**Water-cooled oil diffusion pump for 160 mm chamber ports**

**Who needs it and why**
- Laboratories and coating shops that need high vacuum in a small chamber, with no moving parts and little oil reaching the work.
- About 300 a year.

**Performance**
- At least 500 l/s of nitrogen at the inlet.
- 5 × 10⁻⁹ mbar or better with polyphenyl ether oil.
- Keeps pumping against a backing pressure of 0.5 mbar.
- No straight path from any oil jet into the chamber.
- Ready 30 minutes after switch-on.

**Must connect to**
- Chamber port above: ISO-K160 with claws, or ISO-F160 with eight bolts on 200 mm, with the pump at any angle about its axis.
- Backing line: M42 × 2 union nut with an NW25 centring ring.
- Water: 10 mm tube, 130 l/h at 20 °C, up to 5 bar. It may leave at 35 °C at most.
- Mains: 230 V through a BS 1363 plug, 1,500 W at most.

**Size and mass**
- At most 650 mm below the chamber port, and 400 × 400 mm in plan, without hoses and mains lead.
- At most 20 kg.
- Stands upright on a bench by itself.

**Safety and handling**
- Heating stops, and stays off until reset, if the water fails or the boiler runs dry.
- A 12 mm test finger reaches no live part.
- The backing port, electrical connections and oil filling point each take an accidental push of 100 N.

**Service**
- Oil level read and oil changed with the pump on its chamber.
- With the pump off its chamber, the jets come out for washing with hand tools, and cannot be refitted the wrong way round.

**Open**
- Materials, processes and suppliers.

---

**What the port allows**

An ISO-K160 collar has a bore of 153 mm, or 184 cm². Nitrogen strikes such an opening at about 11.8 l/s per cm², so 2,170 l/s arrives. The brief asks the pump to keep 500 l/s, 23% of it. The jets and whatever hides them must therefore leave the gas nearly as much room as the port does.

**Hiding the jets without choking the port**

A straight body of 155 mm bore cannot do this: a disc that covers the neck leaves hardly any gap round itself. A separate cooled baffle on top would need the same extra width, plus more flanges and a seal. I widen the pump's own body instead.

A cooled copper ring, 164 mm outside, carries its water pipe on the outside, out to a radius of 92 mm. For a free area equal to the port's, the wall must lie at √(92² + 18,400/π) = 120 mm or more. I choose 123 mm, which leaves about 209 cm² before the stays and pipe legs.

A copper cup closes the ring's 135 mm hole and reaches 8 mm below the top jet's lip. Any line from a jet that clears the ring is already moving outward, and misses the neck. Both pieces are nickel-plated.

**Two ring jets and one ejector**

Two ring jets take gas from the wide inlet: the upper gap is 2.5 mm, the lower 2.7 mm. The backing pressure needs a denser last stage. A third ring jet would have to fill the 122 cm² between chimney and barrel. An ejector that fires into a side arm of 24 mm bore fills only 4.5 cm², so the last stage goes sideways. The arm leads to a small water-cooled condenser, which catches the ejector's oil before the backing port. Its floor is raised to the arm's sill, so most oil drains back.

The chimneys are spun aluminium, which carries heat up the stack. A tie rod and spring clamp the stages together.

**Oil that seals its own chimney**

250 ml stands about 16 mm deep at the wall. I aim for a boiler pressure near 2 mbar, which is about 20 mm of oil head. With the areas inside and outside the chimney, the level inside falls by 5.5 mm. About 10 mm remains, above the 4 mm return holes and the 6.5 mm notch in the chimney's foot, so vapour cannot escape there.

**A jet stack that fits only one way**

The ejector must face its arm. One notch in the foot drops over a pin in the boiler plate. Three sloped guides lead the foot on to its plinth, even from against the barrel wall.

From cold to 300 °C the stack grows about 23 × 10⁻⁶ × 434 mm × 280 K = 2.8 mm, so I leave 4.5 mm under the cold cup. Turned wrongly, its foot rides 6 mm up on the pin. Upright, the stack is then too high for the cup to close; leaning, its top is 6/133 × 400 = 18 mm off centre, where the cup has 7.5 mm of room. A spring of 2.2 N/mm, compressed by 10 mm, holds the stack down with 22 N. Boiler pressure lifts it with only 2.7 N.

The foot, 133 mm across, passes the ring's 135 mm hole; the cup's 151 mm brim passes the 153 mm neck. Three M3 nuts free everything.

**Water outside the vacuum wall**

A full jacket would put up to 5 bar on the outside of the thin body, on top of the atmosphere, and every port would cross two skins. Its body welds would also part water from vacuum. I braze a coil of 10 × 1 mm stainless tube to the wall instead. The water cools the baffle first, then the body from top to bottom, then the condenser. The baffle pipe is one length, with no water joint inside the vacuum.

The body is widest between its ends, so a one-piece coil could not go on. The lower length goes on before the flare, the upper one after the shoulder. They meet on a brazed inner liner of 7.1 mm bore, where 130 l/h flows at 0.9 m/s.

**Heat from below, and two ways to stop it**

Immersed heaters would need sealed passages into hot oil. Two bought ring heaters clamp under the 10 mm boiler plate instead, and can be changed without opening the vacuum. They give 1,000 W and 350 W, 12 and 11 W/cm².

A cut-out on the boiler plate opens at 400 °C if the oil is gone. Another, on a copper pad between coil turns, opens at 80 °C if the water stops. Both are in series with the heaters and need resetting by hand.

A 1 mm steel cup covers the terminals and is also the pump's foot. The terminal box stands 48 mm off the shield on a hollow stem, with a pillar above it against tilting.

**A body for 300 a year**

At this volume I avoid press tools. The barrel is rolled from 2 mm stainless 304 and seam-welded. Flare and shoulder are spun, with corner radii of 25 and 10 mm on their inner faces. Collar, boiler plate and ports are turned, so that seal faces and weld spigots run true. Even an endless 2 mm tube as wide as the bulge would buckle only at 2 × 193,000/0.91 × (2/248)³ = 0.22 MPa, twice the atmosphere.

The bolting ring is loose on the neck, so the pump can face any way. Heaters, cut-outs, seals, water couplings, glands, terminal block and fasteners are bought.

**Order of assembly**

The condenser and its arm are welded to the open barrel, then the boiler plate, shield band, filling tube and box supports. The lower and condenser coils go on from above, followed by the flare. The baffle's pipe legs are threaded through the wall, and its stays fitted. Shoulder and collar close the body. The upper coil is screwed on and joined, and the coils are brazed down. Joints facing the vacuum use the higher-melting filler and come first.

After pressure and leak tests the jet stack goes in, then spring and cup. Heaters, box, wiring and shield follow, and the inlet and oil fittings come last.

**Check against the brief**

*Performance.* Speed, final pressure, backing pressure and the oil that reaches the chamber are to be tested. I estimate 570 to 880 l/s and 0.65 to 0.8 mbar. The boiler is one pool and does not separate light oil fractions, which may cost final pressure; if the test shows it, the boiler plate and the chimney's foot must be redrawn to part them. No straight path from a jet: met. Warm-up is to be tested; about 3 kJ/K × 280 K / 1,350 W gives 10 minutes before losses.

*Connections.* Inlet, backing, water and mains sizes: met. The short neck has room for nuts only, so a tapped port needs M10 studs. For claws, the bolting ring and its wire clip come off first. Power: met, 1,350 W. Water outlet: met, 29 °C even if all the heat enters 130 l/h. At 5 bar the tube wall sees 2 MPa; the joints are to be pressure-tested.

*Size.* Met: 575 mm high and about 315 × 350 mm in plan. Mass: met, about 18 kg summed over the pieces; the guard asked for below must stay within the 2 kg left. Standing: met; the condenser and box pull the centre of mass about 20 mm off the axis, and the foot's flat reaches 80 mm.

*Safety.* Both cut-outs are fitted; their response is to be tested. Test finger: met, the largest opening is 6.6 mm. The 100 N pushes are to be tested: pushed sideways at its plug's tip, the filling tube sees 100 × 47.5/116 = 41 MPa of bending and 100 × 58/232 = 25 MPa of twist, together 60 MPa, but the barrel wall round it and the box's sheet back are unproven.

*Service.* Oil level and change in place: met, by a dipstick and a drain plug outside the shield, though about 8 ml stays below the drain tube. Jet removal and one-way refitting: met.

*Weak spots.* About 118 mm of barrel between shield and first coil turn is bare and hot. The shield's band is welded to it and gets nearly as hot. Guarding them from touch: missed. Before release the pump itself must carry a guard round both, which the model lacks. Still to be worked out are its openings for the side arm, the filling tube, the box's two supports and the shield's screws; a hold that doesn't carry the barrel's heat into it; and a new way for the two cords behind the box, which pass less than 8 mm from the band. How hot the guard and the shield's underside are to the touch must then be tested. The temperature of the filling point's rubber seals must be measured.

design.py (build123d, millimetres) builds the pieces and their assembly, and ends with product, the parts list, where each made piece names the folder of its shop programs. Its other words: bodies: what moves as one, the first standing still; joins: how the copies of a body hold; joints: a tree, each at 0 in the pose drawn; after: joints that move first; holds_by: the pair that keeps a setting, or hand, or load; flexible: thin and springy; stops: copies that meet at the end of a range; springs: their two ends; cables: drawn only; order: each copy with the way it comes from, and how far; show: about six seconds of the product at work; comes_out: pulls right out; along: threaded on before the wire is fixed; in_place: wound, tied or threaded where it sits; yearly: how many are made in a year; spec: the ratings, loads, sizes and flows of such a product; turn: leaves its place by turning; lead: screwed in along its way; harnesses: wires and cables with their ends, holds and runs, cut to length; fills: oil, gas, sand, potting or vacuum in a vessel, not drawn. Part 1 of 2:

FILE: design.py
"""Water-cooled oil diffusion pump, size 160: two ring jets, a side ejector and a cooled baffle."""
from itertools import accumulate, groupby
from math import asin, atan2, cos, degrees, hypot, radians, sin, sqrt, tan

from build123d import *


# Body. Radii are inside the wall; a name in _Z is a height over the floor.
WALL, BORE_R, BULGE_R = 2, 77.5, 123
BARREL_R = BORE_R + WALL
BARREL_Z, LOW_SEAM_Z, FLARE_Z, BULGE_Z, HIGH_SEAM_Z, SHOULDER_Z, INLET_Z = 55, 262, 272, 428, 488, 497, 575
SLIP, FIT_UP, EDGE = 0.1, 0.3, 0.5  # play a side between machined faces, and at spun, rolled, bent or raw ones; broken edges
ROOT_GAP = 0.2  # at welds whose pieces are dressed to fit

# Inlet: ISO-K160 collar, rotatable ISO-F160 bolting ring, ISO160 centring ring
COLLAR_R, COLLAR_T, INLET_R, NECK_SOCKET = 90, 12, 76.5, 4
CLAW_R, CLAW_W, CLAW_DEPTH = 85, 5, 2
CLIP_D, CLIP_DOWN, CLIP_ARC = 5, 5, 356
RING_R, RING_T, RING_BORE_R, RING_SEAT_R, RING_SEAT, RING_CHAMFER = 112.5, 16, 90.5, 92.75, 6, 1
BOLT_R, BOLT_D, BOLTS = 100, 11, 8  # the neck has room for nuts only: a tapped port takes M10 studs, a plain one bolts from above
RING_Z = SHOULDER_Z + BULGE_R + WALL * sqrt(2) - RING_BORE_R - RING_CHAMFER
RING_LIFT = INLET_Z - CLIP_DOWN - sqrt((CLIP_D / 2) ** 2 - (RING_BORE_R - COLLAR_R) ** 2) - (RING_Z + RING_T - RING_SEAT)
LIP_R, LIP_H, WEB_R, WEB_T, CARRIER_R, SEAL_BORE, SEAL_CORD = 76.35, 2, 78.6, 3.9, 74.5, 156, 5.3
OUTER_RING_BORE_R, OUTER_RING_R, OUTER_RING_VEE = 82.7, 87.5, 1.7
SEAL_R = (SEAL_BORE + SEAL_CORD) / 2

# Boiler and heaters. Three studs between the two heaters centre them; each carries a clamp plate that rocks on to both.
FLOOR_Z, PLATE_T, PLINTH_R, PLINTH_H = 60, 10, 64.5, 3
STUD_D, STUD_L, STUD_IN, STUD_R, THIRDS = 6, 30, 6, 38.5, (0, 120, 240)  # screwed in with anti-seize
KEY_D, KEY_H, KEY_DEPTH, KEY_R = 4, 6, 5, 66.8
GUIDE_T, GUIDE_W, GUIDE_H, GUIDE_LAND, GUIDE_LEAD = 4, 14, 24, 6, 11
OUTER_HEATER, INNER_HEATER, HEATER_T = (42, 66), (15, 35), 8
POST_X, BUSH_D, BUSH_H, POST_D, POST_H = 12, 10, 15, 4, 27
CLAMP_T, CLAMP_BORE_R, CLAMP_GAP, POST_HOLE_D = 8, 12, 1, 13
DISC_D, DISC_BORE, DISC_H = 18, 6.2, 1  # disc springs, 1.5 high when free and 750 N each as fitted
CUTOUT_R, CUTOUT_H, CUTOUT_AF, CUTOUT_HEX, CUTOUT_STUD = 8, 20, 17, 4, 6
BOND_R, BOND_ANGLE = 71.5, -35  # earth screw in the boiler plate
PLATE_Z = FLOOR_Z - PLATE_T
HEATER_Z = PLATE_Z - HEATER_T
CLAMP_Z, BUSH_Z = HEATER_Z - CLAMP_T, HEATER_Z - BUSH_H

# Heat shield, in heat-resisting paint. The cup's rim seats in the band's corner and carries the pump; the screws only keep it on.
SHEET, BAND_R, BAND_Z, BAND_H, BAND_CORNER, CUP_R = 1, 87, 79, 23, 3, 85.6
CUP_H = BAND_Z - SHEET - BAND_CORNER + sqrt(BAND_CORNER**2 - (CUP_R - BAND_R + SHEET + BAND_CORNER) ** 2)
SHIELD_SCREW_Z, SHIELD_SCREWS, SHIELD_HOLE, CUP_SLOT_W = 64, (100, 180, 260), 5, 16
CUP_DRAIN_R = 65
CUP_BOND = SHIELD_SCREWS[1]  # a toothed washer under the rear screw bites through the paint and earths the cup

# Jet stack. Its throats keep the boiler near 2 mbar; the narrow gap round its foot keeps the oil inside, over the return holes.
JET_T, UPPER_T, JET_ANGLE, THROAT = 1.5, 2.5, 20, 2.5
FOOT_R, FOOT_Z, STACK_R, STACK_Z, DECK_Z, DECK_HOLE_R = 65, 115, 44.5, 145, 316, 35
NOTCH_W, NOTCH_H, OIL_HOLE_D, OIL_HOLE_UP, OIL_HOLES = 5, 6.5, 4, 4, range(30, 360, 60)
WAIST_R, WAIST_Z, SKIRT_Z, CROWN_Z = 23.5, 382, 294, 468
VAPOUR_D, VAPOUR_R, VAPOUR_HOLES = 11, 14, 6
NOZZLE_R, NOZZLE_BORE_R, NOZZLE_H, FEED_D, FEED_UP, FEEDS = 38, 32, 32, 16, 12, range(20, 380, 45)
NOZZLE_SPIGOT = 1  # ends inside the deck, so that the cross bar clamps the lower chimney
SPACER_R, SPACER_H, ROD_D, ROD_L, ROD_HOLE_D, ROD_IN, ROD_THREAD = 8, 6, 6, 210, 6.6, 9, 26
CAP_R, CAP_T, CAP_THROAT, CAP_DROP, SPIGOT_R = 34.5, 6, 15, 28, 6
HEADROOM = 4.5  # room for the hot stack to grow; perched on its pin, it keeps the cold cap from closing
BAR_L, BAR_W, BAR_T = 80, 16, 4
EJECTOR_R, EJECTOR_RIM, EJECTOR_L, EJECTOR_BORE, EJECTOR_MOUTH, BEAD_R, BEAD_H = 9, 12, 17, 7, 10.5, 10, 1.5
SPRING_D, SPRING_WIRE, SPRING_COILS, SPRING_FREE, SPRING_L = 16, 1.4, 5, 28, 18
ROD_SPRING_D, ROD_SPRING_WIRE, ROD_SPRING_COILS, ROD_SPRING_FREE, ROD_SPRING_L = 12, 2, 6, 27, 22  # clamps the stages with 115 N
CAP_Z = CROWN_Z + SPACER_H
SPRING_Z, SPIGOT_H = CAP_Z + CAP_T, SPRING_L - HEADROOM

# Baffle. The cold cap shrouds the top jet to 8 below its lip; its brim lies on the floor of the cooled ring.
BAFFLE_R, BAFFLE_T, BAFFLE_HOLE_R, BAFFLE_Z, BAFFLE_H = 80, 2, 67.5, 438, 38
HAT_R, HAT_T, BRIM_R, DIMPLE_R, DIMPLE_H = 42, 1.5, 75.5, 10, 4
HAT_STUD_R, HAT_STUD_L, HAT_STUD_HOLE = 71.5, 16, 3.1  # the nuts start while the spring is still free
BAFFLE_DRAIN_D = 4  # at the brim's edge; oil between cap and ring runs back to the boiler
STAY_D, STAY_Z, STAYS = 6, 450, (105, 225, 345)
STAY_L = BULGE_R - BAFFLE_R - BAFFLE_T - SLIP

# Side arm and backing condenser
CAN_Y, CAN_R, CAN_WALL, CAN_Z, CAN_TOP_Z, END_T, END_SPIGOT = -160, 38, 2, 149, 310, 3, 1
BOSS_R, BOSS_H, SEAM_FLAT = 16, 8, 0.1
SUMP_FILL = 5  # the floor rises to the side arm's sill
PORT_R, PORT_BORE_R, PORT_NECK, PORT_D, PORT_PITCH, PORT_THREAD = 14, 12, 15, 42, 2, 9  # M42 x 2 union; its nut belongs to the backing line
PORT_DEPTH, PORT_ROOT = 1.1, 0.45
PORT_Z = CAN_TOP_Z + PORT_NECK + PORT_THREAD
NW25_R, NW25_DEPTH = 13.1, 2.5  # recess for an NW25 centring ring
ARM_Z, ARM_START, ARM_L, ARM_MOUTH_R, ARM_R, ARM_CONE = 170, 73, 55, 24, 14, (10, 40)
INSERT_R, INSERT_H, WINDOW_D, WINDOW_UP, WEEP_D, WEEP_UP = 28, 45, 16, 31, 3, 5

# Fill and drain fitting; angles round the pump count from the front toward the right
FILL_ANGLE, FILL_OUT, FILL_Z, FILL_TUBE_Z, FILL_TUBE_D, FILL_TUBE_WALL = 42, 127, 75, 66, 12, 1.5
FILL_R, FILL_NECK_R, FILL_STEPS = 9.5, 6.5, (16, 21, 24, 30)
FILL_D, FILL_PITCH, FILL_BORE_R, FILL_SOCKET, FILL_WAY_D, FILL_WAY_END = 16, 1, 4, 7, 9, 1
GROOVE_R, GROOVE_DEPTH, PLUG_CORD = 6.5, 1.5, 2
NUT_R, NUT_H, NUT_END, NUT_THREAD = 10, 12, 2, 8.3
STEM_R, STEM_H, TIP_R, FILL_TIP, DRAIN_TIP = 5, 11, 3, 19, 14
FLANGE_R, FLANGE_T, PILOT_L, STICK_R, STICK_L, STICK_IN = 7.25, 4, 4, 2, 44, 6
MARKS, MARK_W, MARK_DEPTH = (15, 18), 1, 0.3  # 225 and 280 ml, with the 4 that oil climbs in the narrow bore
FILL_END, FILL_HOLE_D = FILL_STEPS[-1], FILL_TUBE_D + ROOT_GAP
FILL_TUBE_L = FILL_OUT - FILL_SOCKET - BORE_R + EDGE

# Water pipes
PIPE_D, PIPE_WALL, BRAZE = 10, 1, 0.05
LIE = PIPE_D / 2 + BRAZE  # from a wall to the middle of the pipe on it
COIL_Z, TAIL_ANGLE = 202, 12
PITCHES = [27] * 10 + [25.4] * 25 + [25] * 11 + [29] * 4  # by quarter turns: barrel, flare, bulge, shoulder
BUTT = 35  # the spiral is two lengths of stepped quarter turns, which meet at this one
LINER_D, LINER_WALL, LINER_ARC = 7.94, 0.4, 10  # 5/16 inch tube, lap-brazed inside both lengths where they meet
LEAD_ANGLE, LEAD_R, LEAD_L = 76, 126, 54
LEAD_BEND = 45  # the lead ends parallel to the baffle's legs, so that the return bend slides into both sleeves
CAN_PITCH, OUTLET_L = 40, 96
LEG_ANGLE, LEG_Z, LEG_X, LEG_END, INLET_L = 47, 469, 14, 150, 45
LEG_BEND, LEG_STRAIGHT = 20, 15
SLEEVE_D, SLEEVE_L, STUB = 13, 12, 8
UNION_AF, UNION_D, UNION_NUT, UNION_HEX, UNION_L, UNION_IN = 17, 14, 14, 6, 39, 14

# Terminal box and thermal switch
BOX_W, BOX_H, BOX_DEPTH, BOX_Y, BOX_Z, RELIEF = 48, 76, 40, -135, 74, 3.5
BOX_T, BACK_FLANGE, BOX_SCREW_Z, BOX_SCREW_IN, EARTH_X, EARTH_Z = 1.5, 17, 86, 10, -13.5, 56
BACK_W, BACK_H = BOX_W - 2 * (BOX_T + FIT_UP), BOX_H - 2 * (BOX_T + FIT_UP)
PILLAR_D, PILLAR_Z, PILLAR_TAP, PILLAR_HOLE = 12, 88, 9, 5
PILLAR_L = -BOX_Y - BARREL_R
DUCT_Z, DUCT_R, DUCT_D, DUCT_BORE_R, DUCT_THREAD, DUCT_SPIGOT = 47, 7, 12, 4, 7, 6
DUCT_NECK_R, DUCT_NECK, DUCT_FLANGE_R, DUCT_FLANGE = 5.3, 1.5, 10, 4  # thread relief and the box's seat
BRACKET_ARC, BRACKET_Z, BRACKET_H, BRACKET_T = 20, 35, 38, 2.5
BRACKET_R = BAND_R + BRACKET_T
DUCT_L = -BOX_Y - BRACKET_R
GLAND_X, GLAND_Z, GLAND_D, GLAND_AF, GLAND_H, GLAND_IN, LOCK_AF, LOCK_T = 10, 71, 12, 14, 19, 6.5, 15, 3
BLOCK_W, BLOCK_H, BLOCK_T, BLOCK_Z, POLE_PITCH, POLE_OUT = 36, 14, 24, 101, 12, 19
PAD_W, PAD_T, PAD_Y, PAD_Z, PAD_SCREW_X, PAD_TAP = 52, 10, 92, 222, 21, 7
SWITCH_R, SWITCH_H, EAR_T = 17, 26, 2
CORD_D, LUG_T = 6.5, 0.8
PLUG_W, PLUG_L, PLUG_T, PLUG_BASE, PLUG_STEP = 50, 48, 24, 7, 2
HANK_L, HANK_W, HANK_LOOPS, TIE_R, TIE_T, TIE_W = 66, 36, 6, 10, 1.2, 4.5

# Standard fasteners by thread: nut (across flats, height), washer (bore, outside, thickness), pan head (across, height)
NUTS = {3: (5.5, 2.4), 4: (7, 3.2), 6: (10, 5.2)}
WASHERS = {4: (4.3, 9, 0.8), 6: (6.4, 12, 1.6), "toothed": (4.3, 8, 0.8)}
PAN_HEADS = {3: (5.6, 2.4), 4: (8, 3.1)}
CLINCH_NUTS = {3: (4.2, 6.3, 1.5), 4: (5.4, 7.9, 2)}  # hole, across, height
M3_CLEAR, M4_CLEAR, M6_CLEAR = 3.4, 4.5, 6.6
M4_NUT_H, M4_WASHER_T = NUTS[4][1], WASHERS[4][2]

UP = (Align.CENTER, Align.CENTER, Align.MIN)
DOWN = (Align.CENTER, Align.CENTER, Align.MAX)
FLIP = Rot(0, 180, 0)


def radial(angle, r, z):
    """A place at r from the axis, with its own z pointing outward and its y up."""
    return Rot(0, 0, angle) * Pos(0, -r, z) * Rot(90, 0, 0)


def point(place, *xyz):
    return (place * Pos(*xyz)).position


def way(place, *xyz):
    return point(place, *xyz) - place.position


def half_section(*corners):
    with BuildSketch(Plane.XZ) as section:
        Polygon(*corners, align=None)
    return section.sketch


def spun_wall(mandrel, thickness):
    """The section of a sheet that lies on a mandrel's line."""
    with BuildSketch(Plane.XZ) as section:
        with BuildLine():
            add(mandrel)
            offset(amount=thickness, side=Side.RIGHT)
        make_face()
    return section.sketch


def hexagon(flats, height):
    with BuildPart() as part:
        Cylinder(0.57 * flats, height, align=UP)
        chamfer(part.edges().filter_by(GeomType.CIRCLE), 0.06 * flats)
        with BuildSketch():
            RegularPolygon(flats / 2, 6, major_radius=False)
        extrude(amount=height, mode=Mode.INTERSECT)
    return part.part


def skirt_r(z):
    return WAIST_R + (WAIST_Z - z) * tan(radians(JET_ANGLE))


def heater_posts(ring):
    return [(x, -sqrt((sum(ring) / 2) ** 2 - POST_X**2)) for x in (-POST_X, POST_X)]


# Mandrel lines of the spun pieces, from the clamped face outward
NECK_Z = INLET_Z - COLLAR_T + NECK_SOCKET
UNDER_DECK, UNDER_CROWN, HAT_Z = DECK_Z - JET_T, CROWN_Z - UPPER_T, SPRING_Z + SPRING_L
FLARE = FilletPolyline((BORE_R, 0), (BORE_R, FLARE_Z - LOW_SEAM_Z), (BULGE_R, BULGE_Z - LOW_SEAM_Z), (BULGE_R, HIGH_SEAM_Z - LOW_SEAM_Z), radius=25)
SHOULDER = FilletPolyline((BORE_R, 0), (BORE_R, NECK_Z - SHOULDER_Z - BULGE_R + BORE_R), (BULGE_R, NECK_Z - SHOULDER_Z), (BULGE_R, NECK_Z - HIGH_SEAM_Z), radius=10)
BAND = FilletPolyline((BARREL_R + ROOT_GAP, 0), (BAND_R - SHEET, 0), (BAND_R - SHEET, BAND_H - SHEET), radius=BAND_CORNER)
CUP = FilletPolyline((0, 0), (CUP_R - SHEET, 0), (CUP_R - SHEET, CUP_H - SHEET), radius=4)
LOWER_CHIMNEY = FilletPolyline((0, 0), (STACK_R, 0), (STACK_R, UNDER_DECK - STACK_Z), (FOOT_R, UNDER_DECK - FOOT_Z), (FOOT_R, UNDER_DECK - FLOOR_Z), radius=3)
UPPER_CHIMNEY = FilletPolyline((ROD_HOLE_D / 2, 0), (WAIST_R, 0), (WAIST_R, UNDER_CROWN - WAIST_Z), (skirt_r(SKIRT_Z), UNDER_CROWN - SKIRT_Z), radius=5)
BAFFLE = FilletPolyline((BAFFLE_HOLE_R, 0), (BAFFLE_R, 0), (BAFFLE_R, BAFFLE_H), radius=4)
HAT = FilletPolyline((0, 0), (DIMPLE_R, 0), (DIMPLE_R + DIMPLE_H, DIMPLE_H), (HAT_R, DIMPLE_H), (HAT_R, HAT_Z - BAFFLE_Z), (BRIM_R, HAT_Z - BAFFLE_Z), radius=4.5)
INSERT = FilletPolyline((WEEP_D / 2, 0), (INSERT_R, 0), (INSERT_R, INSERT_H), radius=3)

# Holes through round walls: (diameter, place on the outside)
BARREL_HOLES = [(2 * ARM_MOUTH_R, radial(0, BARREL_R, ARM_Z - BARREL_Z)), (FILL_HOLE_D, radial(FILL_ANGLE, BARREL_R, FILL_TUBE_Z - BARREL_Z))]
FLARE_HOLES = [(SLEEVE_D + SLIP, radial(LEG_ANGLE, BULGE_R + WALL, LEG_Z - LOW_SEAM_Z) * Pos(x, 0)) for x in (-LEG_X, LEG_X)]
BAND_HOLES = [(FILL_TUBE_D + 1, radial(-FILL_ANGLE, BAND_R, BAND_Z - SHEET - FILL_TUBE_Z)),
              *[(SHIELD_HOLE, radial(a, BAND_R, BAND_Z - SHEET - SHIELD_SCREW_Z)) for a in SHIELD_SCREWS]]
CUP_DRAINS = list(PolarLocations(CUP_DRAIN_R, 3, 90))
CUP_HOLES = [*[(CLINCH_NUTS[4][0], radial(a, CUP_R, SHIELD_SCREW_Z - SHEET)) for a in SHIELD_SCREWS],
             *[(M6_CLEAR, place * Pos(0, 0, -SHEET) * FLIP) for place in CUP_DRAINS]]
BRACKET_HOLES = [(DUCT_D, radial(90 + BRACKET_ARC / 2, BRACKET_R, DUCT_Z - BRACKET_Z))]
CHIMNEY_HOLES = [(2 * DECK_HOLE_R, Pos(0, 0, -JET_T) * FLIP), (2 * EJECTOR_R, radial(0, STACK_R + JET_T, UNDER_DECK - ARM_Z)),
                 *[(OIL_HOLE_D, radial(a, FOOT_R + JET_T, UNDER_DECK - FLOOR_Z - OIL_HOLE_UP)) for a in OIL_HOLES]]
NOZZLE_HOLES = [(FEED_D, radial(a, NOZZLE_R, FEED_UP)) for a in FEEDS]
CAN_HOLES = [(2 * ARM_R, radial(180, CAN_R, ARM_Z - CAN_Z - END_T))]
INSERT_HOLES = [(d, radial(a, INSERT_R + SHEET, z)) for d, z in ((WINDOW_D, WINDOW_UP), (WEEP_D, WEEP_UP)) for a in range(0, 360, 90)]
HOLE_DEPTH = 10

# Slots from a rim: the middle of each one's floor
CUP_SLOTS = [radial(a, CUP_R, z - SHEET - CUP_SLOT_W / 2) for a, z in ((0, DUCT_Z), (FILL_ANGLE, FILL_TUBE_Z))]
KEY_SLOTS = [radial(180, FOOT_R, UNDER_DECK - FLOOR_Z - NOTCH_H)]

# Holes in flat faces
POSTS = [Rot(0, 0, a) * Pos(post) for a, ring in zip(THIRDS, (OUTER_HEATER, INNER_HEATER)) for post in heater_posts(ring)]
STUDS = [Rot(0, 0, a) * Pos(0, -STUD_R) for a in THIRDS]
BOND = Rot(0, 0, BOND_ANGLE) * Pos(0, -BOND_R)
PLATE_TAPS = [(STUD_D, 1, 7.5, STUDS), (4, 0.7, 7.5, [Pos()]), (4, 0.7, 5.5, [BOND])]  # thread, pitch, depth, places; all blind
BOLT_HOLES = list(PolarLocations(BOLT_R, BOLTS, 180 / BOLTS))
HAT_STUDS = list(PolarLocations(HAT_STUD_R, 3, 90))
BAFFLE_DRAINS = list(PolarLocations(BRIM_R, 3, 30))
PAD_HOLES = [radial(180, 0, PAD_T / 2) * Pos(x, 0) for x in (-PAD_SCREW_X, PAD_SCREW_X)]
FLANGE_HOLES = [(CLINCH_NUTS[3][0], s, BOX_SCREW_Z) for s in (-1, 1)]
BACK_HOLES = [(DUCT_D + FIT_UP, 0, DUCT_Z), (PILLAR_HOLE, 0, PILLAR_Z), (M4_CLEAR, EARTH_X, EARTH_Z),
              *[hole for s in (-1, 1) for hole in ((GLAND_D + FIT_UP, s * GLAND_X, GLAND_Z), (M3_CLEAR, s * POLE_PITCH / 2, BLOCK_Z))]]


def drills(holes):
    with BuildPart() as part:
        for d, place in holes:
            with Locations(place):
                Cylinder(d / 2, 2 * HOLE_DEPTH)
    return part.part


def slots(places, width):
    with BuildPart() as part, Locations(*places):
        Box(width, CUP_H, HOLE_DEPTH, align=(Align.CENTER, Align.MIN, Align.CENTER))
    return part.part


# A pipe is a list of the bender's moves. It starts along x, bends toward y and climbs along z.
def advance(move):
    word, size, *bend = move
    if word != "BEND":
        return Pos(size, 0, 0) if word == "FEED" else Rot(size, 0, 0)
    r, pitch = bend
    return Pos(0, r, pitch * size / 360) * Rot(0, 0, size) * Pos(0, -r, 0)


def stations(moves, start=Location()):
    return list(accumulate(moves, lambda place, move: place * advance(move), initial=start))


def coil_r(z):
    """From the axis to the middle of a pipe that lies on the body at height z."""
    slope, off = (BULGE_R - BORE_R) / (BULGE_Z - FLARE_Z), WALL + LIE
    on_flare = BORE_R + slope * (z - FLARE_Z) + off * hypot(1, slope)
    on_shoulder = BULGE_R + SHOULDER_Z - z + off * sqrt(2)
    return min(max(BORE_R + off, on_flare), BULGE_R + off, on_shoulder)


def windings(first, last):
    """Quarter turns that follow the body; each takes the mean radius of its two neighbours."""
    tops = accumulate(p / 4 for p in PITCHES)
    middles = [COIL_Z + top - p / 8 for top, p in zip(tops, PITCHES)]
    radii = [coil_r(z) for z in (COIL_Z, *middles, middles[-1] + PITCHES[-1] / 4)]
    quarters = [((a + b) / 2, p) for a, b, p in zip(radii, radii[2:], PITCHES)]
    return [("BEND", 90 * len(list(run)), r, p) for (r, p), run in groupby(quarters[first:last])]


COIL_R, CAN_COIL_R, LOOP_R = BARREL_R + LIE, CAN_R + LIE, BAFFLE_R + BAFFLE_T + LIE
TAIL_R = (CAN_COIL_R - (CAN_Y + COIL_R) * sin(radians(TAIL_ANGLE))) / (1 + sin(radians(TAIL_ANGLE)))
TAIL_L = (-CAN_Y - COIL_R - TAIL_R) * cos(radians(TAIL_ANGLE)) - STUB
TAIL = [("FEED", STUB), ("BEND", 90 + TAIL_ANGLE, TAIL_R, CAN_PITCH), ("TURN", 180)]
LOWER_COIL = [*TAIL, ("BEND", 90, COIL_R, 0), *windings(0, BUTT)]
UPPER_COIL = [*windings(BUTT, None), ("BEND", LEAD_ANGLE, LEAD_R, 0), ("FEED", LEAD_L),
              ("TURN", 180), ("BEND", LEAD_ANGLE - LEG_ANGLE, LEAD_BEND, 0), ("FEED", STUB)]
CONDENSER_COIL = [("FEED", TAIL_L), ("BEND", 720 - TAIL_ANGLE, CAN_COIL_R, CAN_PITCH), ("BEND", 90, CAN_COIL_R, 0), ("FEED", OUTLET_L)]
KNEE = hypot(LOOP_R + LEG_BEND, LEG_STRAIGHT)  # from the axis to the centre of a leg's bend
LOOP_GAP = degrees(asin((LEG_X + LEG_BEND) / KNEE) + asin(LEG_STRAIGHT / KNEE))
LEG = [("FEED", LEG_END - sqrt(KNEE**2 - (LEG_X + LEG_BEND) ** 2)), ("BEND", 90 - LOOP_GAP, LEG_BEND, 0), ("FEED", LEG_STRAIGHT), ("TURN", 180)]
BAFFLE_PIPE = [*LEG, ("BEND", 360 - 2 * LOOP_GAP, LOOP_R, 0), *LEG[:0:-1], ("FEED", LEG[0][1] + INLET_L)]
LINER = [("BEND", LINER_ARC, *UPPER_COIL[0][2:])]

AT_TAIL = Pos(0, -COIL_R, COIL_Z) * stations(TAIL)[-1].inverse()
AT_BUTT = stations(LOWER_COIL, AT_TAIL)[-1]
AT_LINER = AT_BUTT * advance(("BEND", -LINER_ARC / 2, *LINER[0][2:]))
AT_LEAD = stations(UPPER_COIL, AT_BUTT)[-1]
AT_OUTLET = stations(CONDENSER_COIL, AT_TAIL * FLIP)[-1]
AT_LEGS = [radial(LEG_ANGLE, LEG_END, LEG_Z) * Pos(x, 0) for x in (-LEG_X, LEG_X)]
ALONG = Rot(0, 90, 0)
SPAN = point(AT_LEAD.inverse(), *AT_LEGS[0].position)  # from the top of the coil to the baffle pipe
RETURN_BEND = [("FEED", STUB), ("TURN", degrees(atan2(SPAN.Z, SPAN.Y))), ("BEND", 180, hypot(SPAN.Y, SPAN.Z) / 2, 0), ("FEED", STUB - SPAN.X)]


def pipe_section(place, d=PIPE_D, wall=PIPE_WALL):
    with BuildSketch(Plane(place * ALONG)) as section:
        Circle(d / 2)
        Circle(d / 2 - wall, mode=Mode.SUBTRACT)
    return section.sketch


def pipe_path(word, size, r=0, pitch=0):
    if word == "FEED":
        return Edge.make_line((0, 0, 0), (size, 0, 0))
    arc = Edge.make_helix(pitch, pitch * size / 360, r) if pitch else Edge.make_circle(r, start_angle=0, end_angle=size)
    return Pos(0, r) * Rot(0, 0, -90) * arc


def make_pipe(moves, *size):
    with BuildPart() as part:
        lengths = [sweep(pipe_section(place, *size), place * pipe_path(*move), is_frenet=True, mode=Mode.PRIVATE).solid()
                   for move, place in zip(moves, stations(moves)) if move[0] != "TURN"]
        add(lengths[0].fuse(*lengths[1:], glue=True, tol=0.001), clean=False)
    return part.part


def make_lower_coil():
    return make_pipe(LOWER_COIL)


def make_upper_coil():
    return make_pipe(UPPER_COIL)


def make_coil_liner():
    return make_pipe(LINER, LINER_D, LINER_WALL)


def make_condenser_coil():
    return make_pipe(CONDENSER_COIL)


def make_baffle_pipe():
    return make_pipe(BAFFLE_PIPE)


def make_return_bend():
    return make_pipe(RETURN_BEND)


def make_tube(outer_r, inner_r, length, holes=()):
    with BuildPart() as part:
        with BuildSketch():
            Circle(outer_r)
            Circle(inner_r, mode=Mode.SUBTRACT)
        extrude(amount=length)
        if holes:
            add(drills(holes), mode=Mode.SUBTRACT)
    return part.part


def make_spun(mandrel, thickness, holes=()):
    with BuildPart() as part:
        revolve(spun_wall(mandrel, thickness))
        if holes:
            add(drills(holes), mode=Mode.SUBTRACT)
    return part.part


def make_rod(d, length, align=UP):
    with BuildPart() as part:
        Cylinder(d / 2, length, align=align)
    return part.part


def make_sleeve():
    return make_tube(SLEEVE_D / 2, LIE, SLEEVE_L)


def make_barrel():
    return make_tube(BARREL_R, BORE_R, LOW_SEAM_Z - BARREL_Z, BARREL_HOLES)


def make_flare():
    return make_spun(FLARE, WALL, FLARE_HOLES)


def make_shoulder():
    return make_spun(SHOULDER, WALL)


def make_boiler_plate():
    """The plinth centres the chimney; the pin beside it aims the ejector."""
    ledge = BARREL_Z - FLOOR_Z
    with BuildPart() as part:
        revolve(half_section((0, -PLATE_T), (BARREL_R, -PLATE_T), (BARREL_R, ledge), (BORE_R - FIT_UP, ledge), (BORE_R - FIT_UP, 0),
                             (PLINTH_R, 0), (PLINTH_R, PLINTH_H), (0, PLINTH_H)))
        for d, pitch, depth, places in PLATE_TAPS:
            with Locations((0, 0, -PLATE_T)), Locations(*places):
                Hole(d / 2, depth)
                Hole((d - pitch) / 2, depth + 1.5 * pitch)
        with Locations((0, KEY_R, 0)):
            Cylinder(KEY_D / 2, KEY_DEPTH, align=DOWN, mode=Mode.SUBTRACT)
    return part.part


def make_locating_pin():
    return make_rod(KEY_D, KEY_DEPTH + KEY_H)


def make_foot_guide():
    """Three of these lead the chimney's foot on to the plinth from anywhere in the barrel."""
    with BuildPart() as part:
        with BuildSketch():
            Polygon((0, 0), (0, GUIDE_LAND), (-GUIDE_LEAD, GUIDE_H), (-GUIDE_W, GUIDE_H), (-GUIDE_W, 0), align=None)
        extrude(amount=GUIDE_T)
    return part.part


def make_inlet_collar():
    with BuildPart() as part:
        Cylinder(COLLAR_R, COLLAR_T, align=UP)
        chamfer(part.edges().filter_by(GeomType.CIRCLE), EDGE)
        Hole(INLET_R)
        Cylinder(BARREL_R + FIT_UP, NECK_SOCKET, align=UP, mode=Mode.SUBTRACT)
        add(make_tube(CLAW_R + CLAW_W / 2, CLAW_R - CLAW_W / 2, CLAW_DEPTH), mode=Mode.SUBTRACT)
        with Locations((0, 0, COLLAR_T - CLIP_DOWN)):
            Torus(COLLAR_R, CLIP_D / 2, mode=Mode.SUBTRACT)
    return part.part


def make_bolting_ring():
    with BuildPart() as part:
        Cylinder(RING_R, RING_T, align=UP)
        Hole(RING_BORE_R)
        chamfer(part.edges().filter_by(GeomType.CIRCLE), RING_CHAMFER)
        with Locations((0, 0, RING_T)):
            Hole(RING_SEAT_R, RING_SEAT)
        with Locations(BOLT_HOLES):
            Hole(BOLT_D / 2)
    return part.part


def make_round_ring(r, cord, arc=360):
    with BuildPart() as part:
        with BuildSketch(Plane.XZ), Locations((r, 0)):
            Circle(cord / 2)
        revolve(revolution_arc=arc)
    return part.part


def make_side_arm():
    """The cone narrows toward the condenser, so that its floor drains to the boiler."""
    line = [(ARM_MOUTH_R, 0), (ARM_MOUTH_R, ARM_CONE[0]), (ARM_R, ARM_CONE[1]), (ARM_R, ARM_L)]
    with BuildPart() as part:
        revolve(half_section(*[(r - SLIP / 2, z) for r, z in line], *[(r - WALL, z) for r, z in line[::-1]]))
    return part.part


def make_condenser_can():
    """The tube's dressed seam runs down the front."""
    with BuildPart() as part:
        add(make_tube(CAN_R, CAN_R - CAN_WALL, CAN_TOP_Z - CAN_Z - 2 * END_T, CAN_HOLES))
        split(bisect_by=Plane.XZ.offset(CAN_R - SEAM_FLAT), keep=Keep.BOTTOM)
    return part.part


def can_end():
    """The weld takes up the short spigot, and leaves no crevice."""
    with BuildPart() as part:
        Cylinder(CAN_R, END_T, align=DOWN)
        fillet(part.edges().sort_by(Axis.Z)[-1], WALL)
        with Locations((0, 0, -END_T)):
            Cylinder(CAN_R - CAN_WALL - FIT_UP, END_SPIGOT, align=DOWN)
    return part.part


def make_condenser_floor():
    with BuildPart() as part:
        add(can_end())
        with Locations((0, 0, -END_T - END_SPIGOT)):
            Cone(CAN_R - 2 * CAN_WALL - SUMP_FILL, CAN_R - 2 * CAN_WALL, SUMP_FILL, align=DOWN)
        Cylinder(BOSS_R, BOSS_H, align=UP)
        chamfer(part.edges().sort_by(Axis.Z)[-1], EDGE)
    return part.part


def make_condenser_top():
    with BuildPart() as part:
        add(can_end())
        Hole(PORT_BORE_R)
        Hole(PORT_R, END_T)
    return part.part


def make_backing_port():
    with BuildPart() as part:
        Cylinder(PORT_D / 2, PORT_THREAD, align=DOWN)
        chamfer(part.edges().filter_by(GeomType.CIRCLE), 2 * EDGE)
        r, flank = PORT_D / 2, (PORT_DEPTH + SLIP) * tan(radians(30))
        vee = half_section((r - PORT_DEPTH, -PORT_ROOT / 2), (r + SLIP, -PORT_ROOT / 2 - flank), (r + SLIP, PORT_ROOT / 2 + flank), (r - PORT_DEPTH, PORT_ROOT / 2))
        turn = sweep(vee, Edge.make_helix(PORT_PITCH, PORT_PITCH, r), is_frenet=True, mode=Mode.PRIVATE)
        for z in range(0, -PORT_THREAD - 2 * PORT_PITCH, -PORT_PITCH):
            add(Pos(0, 0, z) * turn, mode=Mode.SUBTRACT)
        Cylinder(PORT_R - SLIP / 2, PORT_THREAD + PORT_NECK + END_T, align=DOWN)
        CounterBoreHole(PORT_BORE_R, NW25_R, NW25_DEPTH)
    return part.part


def make_condenser_insert():
    return make_spun(INSERT, SHEET, INSERT_HOLES)


def make_fill_tube():
    return make_tube(FILL_TUBE_D / 2, FILL_TUBE_D / 2 - FILL_TUBE_WALL, FILL_TUBE_L)


def make_fill_barrel():
    body, cone, neck, end = FILL_STEPS
    r = FILL_D / 2
    with BuildPart() as part:
        revolve(half_section((FILL_BORE_R, 0), (FILL_R, 0), (FILL_R, body), (FILL_NECK_R, cone), (FILL_NECK_R, neck), (r, neck), (r, end - EDGE),
                             (r - EDGE, end), (GROOVE_R, end), (GROOVE_R, end - GROOVE_DEPTH), (FILL_BORE_R, end - GROOVE_DEPTH)))
        mirror(about=Plane.XY)
        with Locations(radial(180, FILL_R, FILL_TUBE_Z - FILL_Z)):
            CounterBoreHole(FILL_WAY_D / 2, FILL_HOLE_D / 2, FILL_R - FILL_SOCKET, FILL_R - FILL_WAY_END)
    return part.part


def make_knurled_cap():
    with BuildPart() as part:
        Cylinder(NUT_R, NUT_H, align=UP)
        chamfer(part.edges().filter_by(GeomType.CIRCLE), EDGE)
        Hole(STEM_R + SLIP)
        Hole((FILL_D - FILL_PITCH) / 2, NUT_H - NUT_END)
        Hole(FILL_D / 2, NUT_THREAD)
    return part.part


def make_drain_plug(tip=DRAIN_TIP):
    """Its flange squeezes the O-ring and stops on the barrel's end."""
    with BuildPart() as part:
        Cylinder(FLANGE_R, FLANGE_T, align=UP)
        for r, height in ((STEM_R, STEM_H), (TIP_R, tip)):
            Cylinder(r, height, align=UP)
            chamfer(part.edges().sort_by(Axis.Z)[-1], EDGE)
        Cylinder(FILL_BORE_R - SLIP, PILOT_L, align=DOWN)
    return part.part


def make_fill_plug():
    with BuildPart() as part:
        add(make_drain_plug(FILL_TIP))
        with Locations((0, 0, -PILOT_L)):
            Hole(STICK_R + BRAZE, STICK_IN)
    return part.part


def make_dipstick():
    """Two grooves mark the lowest and the highest oil level."""
    with BuildPart() as part:
        Cylinder(STICK_R, STICK_L, align=UP)
        with Locations(*[(0, 0, z) for z in MARKS]):
            add(make_tube(STICK_R, STICK_R - MARK_DEPTH, MARK_W), mode=Mode.SUBTRACT)
    return part.part


def make_lower_chimney():
    """Its rim rides on the locating pin until the one notch drops over it."""
    with BuildPart() as part:
        add(make_spun(LOWER_CHIMNEY, JET_T, CHIMNEY_HOLES))
        add(slots(KEY_SLOTS, NOTCH_W), mode=Mode.SUBTRACT)
    return part.part


def make_upper_chimney():
    with BuildPart() as part:
        revolve(spun_wall(UPPER_CHIMNEY, UPPER_T))
        with PolarLocations(VAPOUR_R, VAPOUR_HOLES):
            Hole(VAPOUR_D / 2)
    return part.part


def make_nozzle_ring():
    """Carries the upper chimney on its cone, sets the lower throat and feeds it with vapour."""
    top_r = skirt_r(DECK_Z + NOZZLE_H)
    cone = NOZZLE_H - (NOZZLE_R - top_r) / tan(radians(JET_ANGLE))
    with BuildPart() as part:
        revolve(half_section((NOZZLE_BORE_R, -NOZZLE_SPIGOT), (DECK_HOLE_R - FIT_UP, -NOZZLE_SPIGOT), (DECK_HOLE_R - FIT_UP, 0), (NOZZLE_R, 0),
                             (NOZZLE_R, cone), (top_r, NOZZLE_H), (NOZZLE_BORE_R, NOZZLE_H)))
        add(drills(NOZZLE_HOLES), mode=Mode.SUBTRACT)
    return part.part


def make_ejector_nozzle(swaged=True):
    grip, shank = STACK_R + JET_T - sqrt(STACK_R**2 - BEAD_R**2), EJECTOR_R - SLIP / 2
    tail_r = BEAD_R if swaged else shank
    with BuildPart() as part:
        Cylinder(EJECTOR_RIM, EJECTOR_L, align=UP)
        Cylinder(shank, grip, align=DOWN)
        with Locations((0, 0, -grip)):
            Cylinder(tail_r, BEAD_H * (BEAD_R**2 - EJECTOR_BORE**2) / (tail_r**2 - EJECTOR_BORE**2), align=DOWN)
        Hole(EJECTOR_BORE)
        Cone(EJECTOR_BORE, EJECTOR_MOUTH, EJECTOR_L, align=UP, mode=Mode.SUBTRACT)
    return part.part


def make_top_cap():
    """The tap hole runs right through, so that it traps no air."""
    throat_r = WAIST_R + UPPER_T + THROAT
    lip_r = throat_r + (CAP_DROP - CAP_THROAT) * tan(radians(JET_ANGLE))
    with BuildPart() as part:
        revolve(half_section((0, 0), (throat_r, 0), (throat_r, -CAP_THROAT), (lip_r, -CAP_DROP), (CAP_R, -CAP_DROP), (CAP_R, CAP_T), (0, CAP_T)))
        chamfer(part.edges().sort_by(Axis.Z)[-1], CAP_T)
        Cylinder(SPIGOT_R, CAP_T + SPIGOT_H, align=UP)
        chamfer(part.edges().sort_by(Axis.Z)[-1], 2 * EDGE)
        Hole(ROD_D / 2, ROD_IN + 2)
        Hole((ROD_D - 1) / 2)
    return part.part


def make_spacer():
    return make_tube(SPACER_R, ROD_HOLE_D / 2, SPACER_H)


def make_tie_rod():
    return make_rod(ROD_D, ROD_L, DOWN)


def make_cross_bar():
    with BuildPart() as part:
        with BuildSketch():
            RectangleRounded(BAR_L, BAR_W, 2)
            Circle(ROD_HOLE_D / 2, mode=Mode.SUBTRACT)
        extrude(amount=BAR_T)
    return part.part


def make_spring():
    return make_tube(SPRING_D / 2, SPRING_D / 2 - SPRING_WIRE, SPRING_L)


def make_rod_spring():
    return make_tube(ROD_SPRING_D / 2, ROD_SPRING_D / 2 - ROD_SPRING_WIRE, ROD_SPRING_L)


def make_baffle_ring():
    with BuildPart() as part:
        revolve(spun_wall(BAFFLE, BAFFLE_T))
        with Locations(HAT_STUDS):
            Hole(HAT_STUD_HOLE / 2)
        with Locations(BAFFLE_DRAINS):
            Hole(BAFFLE_DRAIN_D / 2)
    return part.part


def make_cold_cap():
    with BuildPart() as part:
        revolve(spun_wall(HAT, HAT_T))
        with Locations(HAT_STUDS):
            Hole(M3_CLEAR / 2)
    return part.part


def make_stay():
    return make_rod(STAY_D, STAY_L)


def make_clamp_plate():
    """A third of a ring; its neighbours keep it from turning on to the heaters' bushes."""
    with BuildPart() as part:
        with BuildSketch():
            Circle(OUTER_HEATER[1])
            Circle(CLAMP_BORE_R, mode=Mode.SUBTRACT)
            for angle in (-30, 30):
                split(bisect_by=Plane.XZ.rotated((0, 0, angle)).offset(CLAMP_GAP / 2))
            with Locations((0, -STUD_R)):
                Circle(M6_CLEAR / 2, mode=Mode.SUBTRACT)
            with Locations(*heater_posts(OUTER_HEATER), *heater_posts(INNER_HEATER)):
                Circle(POST_HOLE_D / 2, mode=Mode.SUBTRACT)
        extrude(amount=CLAMP_T)
    return part.part


def make_shield_band():
    return make_spun(BAND, SHEET, BAND_HOLES)


def make_shield_cup():
    """Slotted for the box stem and the fill tube, so that it drops off once its screws are out."""
    with BuildPart() as part:
        add(make_spun(CUP, SHEET, CUP_HOLES))
        add(slots(CUP_SLOTS, CUP_SLOT_W), mode=Mode.SUBTRACT)
    return part.part


def make_stem_bracket():
    """Hangs from the band, carries the box stem and covers the cup's slot."""
    with BuildPart() as part:
        revolve(half_section((BAND_R, 0), (BRACKET_R, 0), (BRACKET_R, BRACKET_H), (BAND_R, BRACKET_H)), revolution_arc=BRACKET_ARC)
        add(drills(BRACKET_HOLES), mode=Mode.SUBTRACT)
    return part.part


def make_box_stem():
    """Holds the terminal box off the hot shield; the heater wires run through it."""
    with BuildPart() as part:
        Cylinder(DUCT_R, DUCT_L, align=UP)
        Cylinder(DUCT_D / 2, DUCT_L + DUCT_THREAD, align=UP)
        Cylinder(DUCT_D / 2 - SLIP / 2, DUCT_SPIGOT, align=DOWN)
        with Locations((0, 0, DUCT_L)):
            Cylinder(DUCT_FLANGE_R, DUCT_FLANGE, align=DOWN)
            add(make_tube(DUCT_R, DUCT_NECK_R, DUCT_NECK), mode=Mode.SUBTRACT)
        Hole(DUCT_BORE_R)
        ends = part.edges().group_by(Axis.Z)
        chamfer(ends[0] + ends[-1], EDGE)
    return part.part


def make_box_pillar():
    """With the stem, it keeps the terminal box from tilting and turning."""
    with BuildPart() as part:
        Cylinder(PILLAR_D / 2, PILLAR_L, align=DOWN)
        Hole(2, PILLAR_TAP)
        Hole(1.65, PILLAR_TAP + 2)
    return part.part


def make_box_back():
    """A channel; its z points to the front, its y up."""
    with BuildPart() as part:
        for inset, mode in ((0, Mode.ADD), (BOX_T, Mode.SUBTRACT)):
            with BuildSketch(Plane.XZ) as side, Locations((0, inset)):
                Rectangle(BACK_W - 2 * inset, BACK_FLANGE, align=(Align.CENTER, Align.MIN))
                fillet(side.vertices().group_by(Axis.Y)[0], 2 * BOX_T - inset)
            extrude(amount=BACK_H / 2, both=True, mode=mode)
        for d, x, z in BACK_HOLES:
            with Locations((x, z - BOX_Z)):
                Hole(d / 2)
        for d, s, z in FLANGE_HOLES:
            with Locations(Pos(s * BACK_W / 2, z - BOX_Z, BOX_SCREW_IN) * ALONG):
                Hole(d / 2, BOX_T)
    return part.part


def make_box_cover():
    """A front with four folded sides and relieved corners; its z points to the back."""
    with BuildPart() as part:
        for plane, span, width in ((Plane.YZ, BOX_H, BACK_W), (Plane.XZ, BOX_W, BACK_H)):
            with BuildSketch(plane) as side:
                Rectangle(span, BOX_DEPTH, align=(Align.CENTER, Align.MIN))
                fillet(side.vertices().group_by(Axis.Y)[0], 2 * BOX_T)
                with Locations((0, BOX_T)):
                    RectangleRounded(span - 2 * BOX_T, 2 * BOX_DEPTH, BOX_T, align=(Align.CENTER, Align.MIN), mode=Mode.SUBTRACT)
            extrude(amount=width / 2, both=True)
        with GridLocations(BOX_W, BOX_H, 2, 2):
            Box(2 * RELIEF, 2 * RELIEF, 2 * RELIEF, mode=Mode.SUBTRACT)
        with Locations(Pos(0, BOX_SCREW_Z - BOX_Z, BOX_DEPTH - BOX_SCREW_IN) * ALONG):
            Hole(M3_CLEAR / 2)
    return part.part


def make_switch_pad():
    """Lies on the barrel between the two lowest turns; the switch sits on its face at y = 0."""
    with BuildPart() as part:
        with BuildSketch():
            Rectangle(PAD_W, PAD_Y / 2, align=(Align.CENTER, Align.MAX))
            with Locations((0, -PAD_Y)):
                Circle(BARREL_R, mode=Mode.SUBTRACT)
        extrude(amount=PAD_T)
        with Locations(PAD_HOLES):
            Hole(1.5, PAD_TAP)
            Hole(1.25, PAD_TAP + 2)
    return part.part


# Bought parts
def make_centring_ring():
    with BuildPart() as part:
        Cylinder(LIP_R, WEB_T + 2 * LIP_H)
        Cylinder(WEB_R, WEB_T)
        Hole(CARRIER_R)
        Torus(SEAL_R, SEAL_CORD / 2, mode=Mode.SUBTRACT)
    return part.part


def make_outer_ring():
    """Split, so that it springs over the O-ring; it backs the seal and spaces the flanges."""
    r, vee, z = OUTER_RING_BORE_R, OUTER_RING_VEE, WEB_T / 2
    with BuildPart() as part:
        revolve(half_section((r, -z), (OUTER_RING_R, -z), (OUTER_RING_R, z), (r, z), (r, vee), (r + vee, 0), (r, -vee)), revolution_arc=CLIP_ARC)
    return part.part


def make_nut(d, flats=None, height=None):
    with BuildPart() as part:
        add(hexagon(flats, height) if flats else hexagon(*NUTS[d]))
        Hole(d / 2)
    return part.part

def make_clinch_nut(d):
    hole, across, height = CLINCH_NUTS[d]
    with BuildPart() as part:
        Cylinder(across / 2, height, align=UP)
        Cylinder(hole / 2, 0.9, align=DOWN)
        Hole(d / 2)
    return part.part


def make_washer(d):
    bore, outside, thickness = WASHERS[d]
    return make_tube(outside / 2, bore / 2, thickness)


def make_hex_screw(d, length, flats, height):
    with BuildPart() as part:
        add(hexagon(flats, height))
        Cylinder(d / 2, length, align=DOWN)
    return part.part


def make_pan_screw(d, length):
    across, height = PAN_HEADS[d]
    with BuildPart() as part:
        Cylinder(across / 2, height, align=UP)
        fillet(part.edges().sort_by(Axis.Z)[-1], height / 2)
        with Locations((0, 0, height)), PolarLocations(0, 2, angular_range=180):
            Box(d, d / 5, height, mode=Mode.SUBTRACT)
        Cylinder(d / 2, length, align=DOWN)
    return part.part


def make_union_body():
    with BuildPart() as part:
        with Locations((0, 0, -UNION_HEX / 2)):
            add(hexagon(UNION_AF - 1, UNION_HEX))
        Cylinder(UNION_D / 2, UNION_L - UNION_NUT)
        with Locations((0, 0, UNION_L / 2), (0, 0, -UNION_L / 2)):
            Hole(PIPE_D / 2, UNION_IN)
        Hole(PIPE_D / 2 - PIPE_WALL)
    return part.part


def make_union_nut():
    with BuildPart() as part:
        add(hexagon(UNION_AF, UNION_NUT))
        with Locations((0, 0, UNION_NUT)):
            CounterBoreHole(PIPE_D / 2, UNION_D / 2, UNION_NUT / 2)
    return part.part


def make_heater(ring):
    with BuildPart() as part:
        add(make_tube(ring[1], ring[0], HEATER_T))
        with Locations(*heater_posts(ring)):
            Cylinder(BUSH_D / 2, BUSH_H, align=DOWN)
            Cylinder(POST_D / 2, POST_H, align=DOWN)
    return part.part


def make_gland():
    with BuildPart() as part:
        add(hexagon(GLAND_AF, LOCK_T))
        with Locations((0, 0, LOCK_T + 2)):
            add(hexagon(GLAND_AF, GLAND_H / 2))
        Cylinder(GLAND_D / 2, GLAND_H, align=UP)
        fillet(part.edges().sort_by(Axis.Z)[-1], 2)
        Cylinder(GLAND_D / 2, GLAND_IN, align=DOWN)
        Hole(CORD_D / 2)
    return part.part


def make_terminal_block():
    with BuildPart() as part:
        Box(BLOCK_W, BLOCK_H, BLOCK_T, align=UP)
        with GridLocations(POLE_PITCH, 0, 2, 1):
            Hole(M3_CLEAR / 2)
        with Locations((0, 0, BLOCK_T)), GridLocations(POLE_PITCH, 0, 3, 1):
            Hole(2.5, 2)
        with Locations(radial(0, BLOCK_H / 2, POLE_OUT)), GridLocations(POLE_PITCH, 0, 3, 1):
            Box(7.5, 4, 2, mode=Mode.SUBTRACT)
    return part.part


def make_thermal_switch():
    with BuildPart() as part:
        Cylinder(SWITCH_R, SWITCH_H, align=UP)
        fillet(part.edges().sort_by(Axis.Z)[-1], 3)
        Cylinder(2.5, SWITCH_H + 3, align=UP)
        with BuildSketch():
            SlotOverall(PAD_W, PAD_T)
        extrude(amount=EAR_T)
        with GridLocations(2 * PAD_SCREW_X, 0, 2, 1):
            Hole(M3_CLEAR / 2)
    return part.part


def make_boiler_cutout():
    with BuildPart() as part:
        add(hexagon(CUTOUT_AF, CUTOUT_HEX))
        Cylinder(CUTOUT_R, CUTOUT_H, align=UP)
        Cylinder(2, CUTOUT_STUD, align=DOWN)
    return part.part


def make_mains_plug():
    """BS 1363. The cord leaves at the origin along -y; the pins point along z."""
    with BuildPart() as part:
        with BuildSketch(mode=Mode.PRIVATE) as outline:
            Polygon((-PLUG_W / 2, 0), (PLUG_W / 2, 0), (PLUG_W / 2, PLUG_L / 2), (PLUG_W / 4, PLUG_L), (-PLUG_W / 4, PLUG_L), (-PLUG_W / 2, PLUG_L / 2), align=None)
            fillet(outline.vertices(), 9)
        extrude(outline.sketch.moved(Pos(0, 0, PLUG_T / 2)), -PLUG_BASE)
        extrude(offset(outline.sketch, -PLUG_STEP, mode=Mode.PRIVATE).moved(Pos(0, -PLUG_STEP)), PLUG_T / 2, both=True)
        fillet(part.edges().group_by(Axis.Z)[0], 4)
        with Locations((-11.1, 16, PLUG_T / 2), (11.1, 16, PLUG_T / 2)):
            Box(6.35, 4, 17.7, align=UP)
        with Locations((0, 38.2, PLUG_T / 2)):
            Box(4, 8, 22.7, align=UP)
    return part.part


def make_cable_tie():
    with BuildPart() as part:
        Cylinder(TIE_R + TIE_T, TIE_W)
        with Locations((-TIE_R - TIE_T, 0)):
            Box(6, 6, TIE_W + 2)
        Hole(TIE_R)
    return part.part


BAR_Z = UNDER_DECK - BAR_T
SEAT_Z = BAR_Z - ROD_SPRING_L
LUG_Z = BUSH_Z - M4_NUT_H - M4_WASHER_T
UNDER_LUGS = [post * Pos(0, 0, LUG_Z - lugs * LUG_T) * FLIP for post, lugs in zip(POSTS, (2, 2, 1, 1))]
AT_BOND = BOND * Pos(0, 0, PLATE_Z - M4_WASHER_T) * FLIP
AT_FILL = Rot(0, 0, FILL_ANGLE) * Pos(0, -FILL_OUT, FILL_Z)
AT_ENDS = [AT_FILL * turn * Pos(0, 0, FILL_END) for turn in (Location(), FLIP)]
AT_BOX = radial(0, -BOX_Y, 0)
AT_EARTH = AT_BOX * Pos(EARTH_X, EARTH_Z)
EARTH_LUG = BOX_T + M4_WASHER_T + M4_NUT_H
EARTH_SEATS = [AT_EARTH * Pos(0, 0, z) for z in (BOX_T, EARTH_LUG + 2 * LUG_T)]
AT_SIDES = [Pos(0, BOX_Y - BOX_SCREW_IN, BOX_SCREW_Z) * Rot(0, angle, 0) for angle in (-90, 90)]
AT_SWITCH = radial(180, PAD_Y, PAD_Z)
AT_PLUG = Pos(-227, -78, PLUG_W / 2) * Rot(0, 0, 42) * ALONG
AT_TIE = Pos(-111, -131, 25) * Rot(0, 0, 192) * Rot(0, 18, 0) * Rot(-25, 0, 0)
AT_UNIONS = [end * Pos(0, 0, UNION_L / 2 - UNION_IN) for end in (AT_LEGS[1] * Pos(0, 0, INLET_L), AT_OUTLET * ALONG)]
QUARTER = Rot(0, 0, 90)

if __name__ == "__main__":
    sleeve, stay, cap, union_nut = make_sleeve(), make_stay(), make_knurled_cap(), make_union_nut()
    nut_m4, washer_m4, toothed = make_nut(4), make_washer(4), make_washer("toothed")
    assembly = Compound(children=[
        Pos(0, 0, BARREL_Z) * make_barrel(),  # Barrel-1
        Pos(0, 0, LOW_SEAM_Z) * make_flare(),  # Flare-1
        Pos(0, 0, NECK_Z) * FLIP * make_shoulder(),  # Shoulder-1
        Pos(0, 0, FLOOR_Z) * make_boiler_plate(),  # Boiler plate-1
        *[stud * Pos(0, 0, PLATE_Z + STUD_IN) * make_rod(STUD_D, STUD_L, DOWN) for stud in STUDS],  # Boiler stud
        *[radial(a, PLINTH_R - SLIP, FLOOR_Z + PLINTH_H) * Pos(GUIDE_T / 2, 0) * Rot(0, -90, 0) * make_foot_guide() for a in THIRDS],  # Foot guide
        Pos(0, KEY_R, FLOOR_Z - KEY_DEPTH) * make_locating_pin(),  # Locating pin-1
        Pos(0, 0, INLET_Z - COLLAR_T) * make_inlet_collar(),  # Inlet collar-1
        Pos(0, 0, RING_Z) * make_bolting_ring(),  # Bolting ring-1
        Pos(0, 0, INLET_Z - CLIP_DOWN) * QUARTER * make_round_ring(COLLAR_R, CLIP_D, CLIP_ARC),  # Retaining ring-1
        Pos(0, 0, INLET_Z + WEB_T / 2) * make_centring_ring(),  # Centring ring-1
        Pos(0, 0, INLET_Z + WEB_T / 2) * make_round_ring(SEAL_R, SEAL_CORD),  # Inlet O-ring-1
        Pos(0, 0, INLET_Z + WEB_T / 2) * QUARTER * make_outer_ring(),  # Outer ring-1
        AT_TAIL * make_lower_coil(),  # Lower coil-1
        AT_BUTT * make_upper_coil(),  # Upper coil-1
        AT_LINER * make_coil_liner(),  # Coil liner-1
        AT_TAIL * FLIP * make_condenser_coil(),  # Condenser coil-1
        AT_LEAD * make_return_bend(),  # Return bend-1
        Pos(AT_LEGS[0].position) * Rot(0, 0, LEG_ANGLE + 90) * make_baffle_pipe(),  # Baffle pipe-1
        *[leg * Pos(0, 0, BULGE_R - WALL - LEG_END) * sleeve for leg in AT_LEGS],  # Sleeve
        *[joint * Pos(0, 0, -SLEEVE_L / 2) * sleeve for joint in (AT_LEAD * ALONG, AT_TAIL * ALONG, AT_LEGS[0])],  # Sleeve
        *[place * make_union_body() for place in AT_UNIONS],  # Union body
        *[place * Pos(0, 0, -UNION_L / 2) * union_nut for place in (AT_UNIONS[0], AT_UNIONS[0] * FLIP, AT_UNIONS[1])],  # Union nut
        AT_UNIONS[1] * FLIP * Pos(0, 0, -UNION_L / 2) * union_nut,  # Plated union nut-1
        radial(0, ARM_START, ARM_Z) * make_side_arm(),  # Side arm-1
        Pos(0, CAN_Y, CAN_Z + END_T) * make_condenser_can(),  # Condenser can-1
        Pos(0, CAN_Y, CAN_Z) * FLIP * make_condenser_floor(),  # Condenser floor-1
        Pos(0, CAN_Y, CAN_TOP_Z) * make_condenser_top(),  # Condenser top-1
        Pos(0, CAN_Y, CAN_TOP_Z - END_T - END_SPIGOT - INSERT_H) * make_condenser_insert(),  # Condenser insert-1
        Pos(0, CAN_Y, PORT_Z) * make_backing_port(),  # Backing port-1
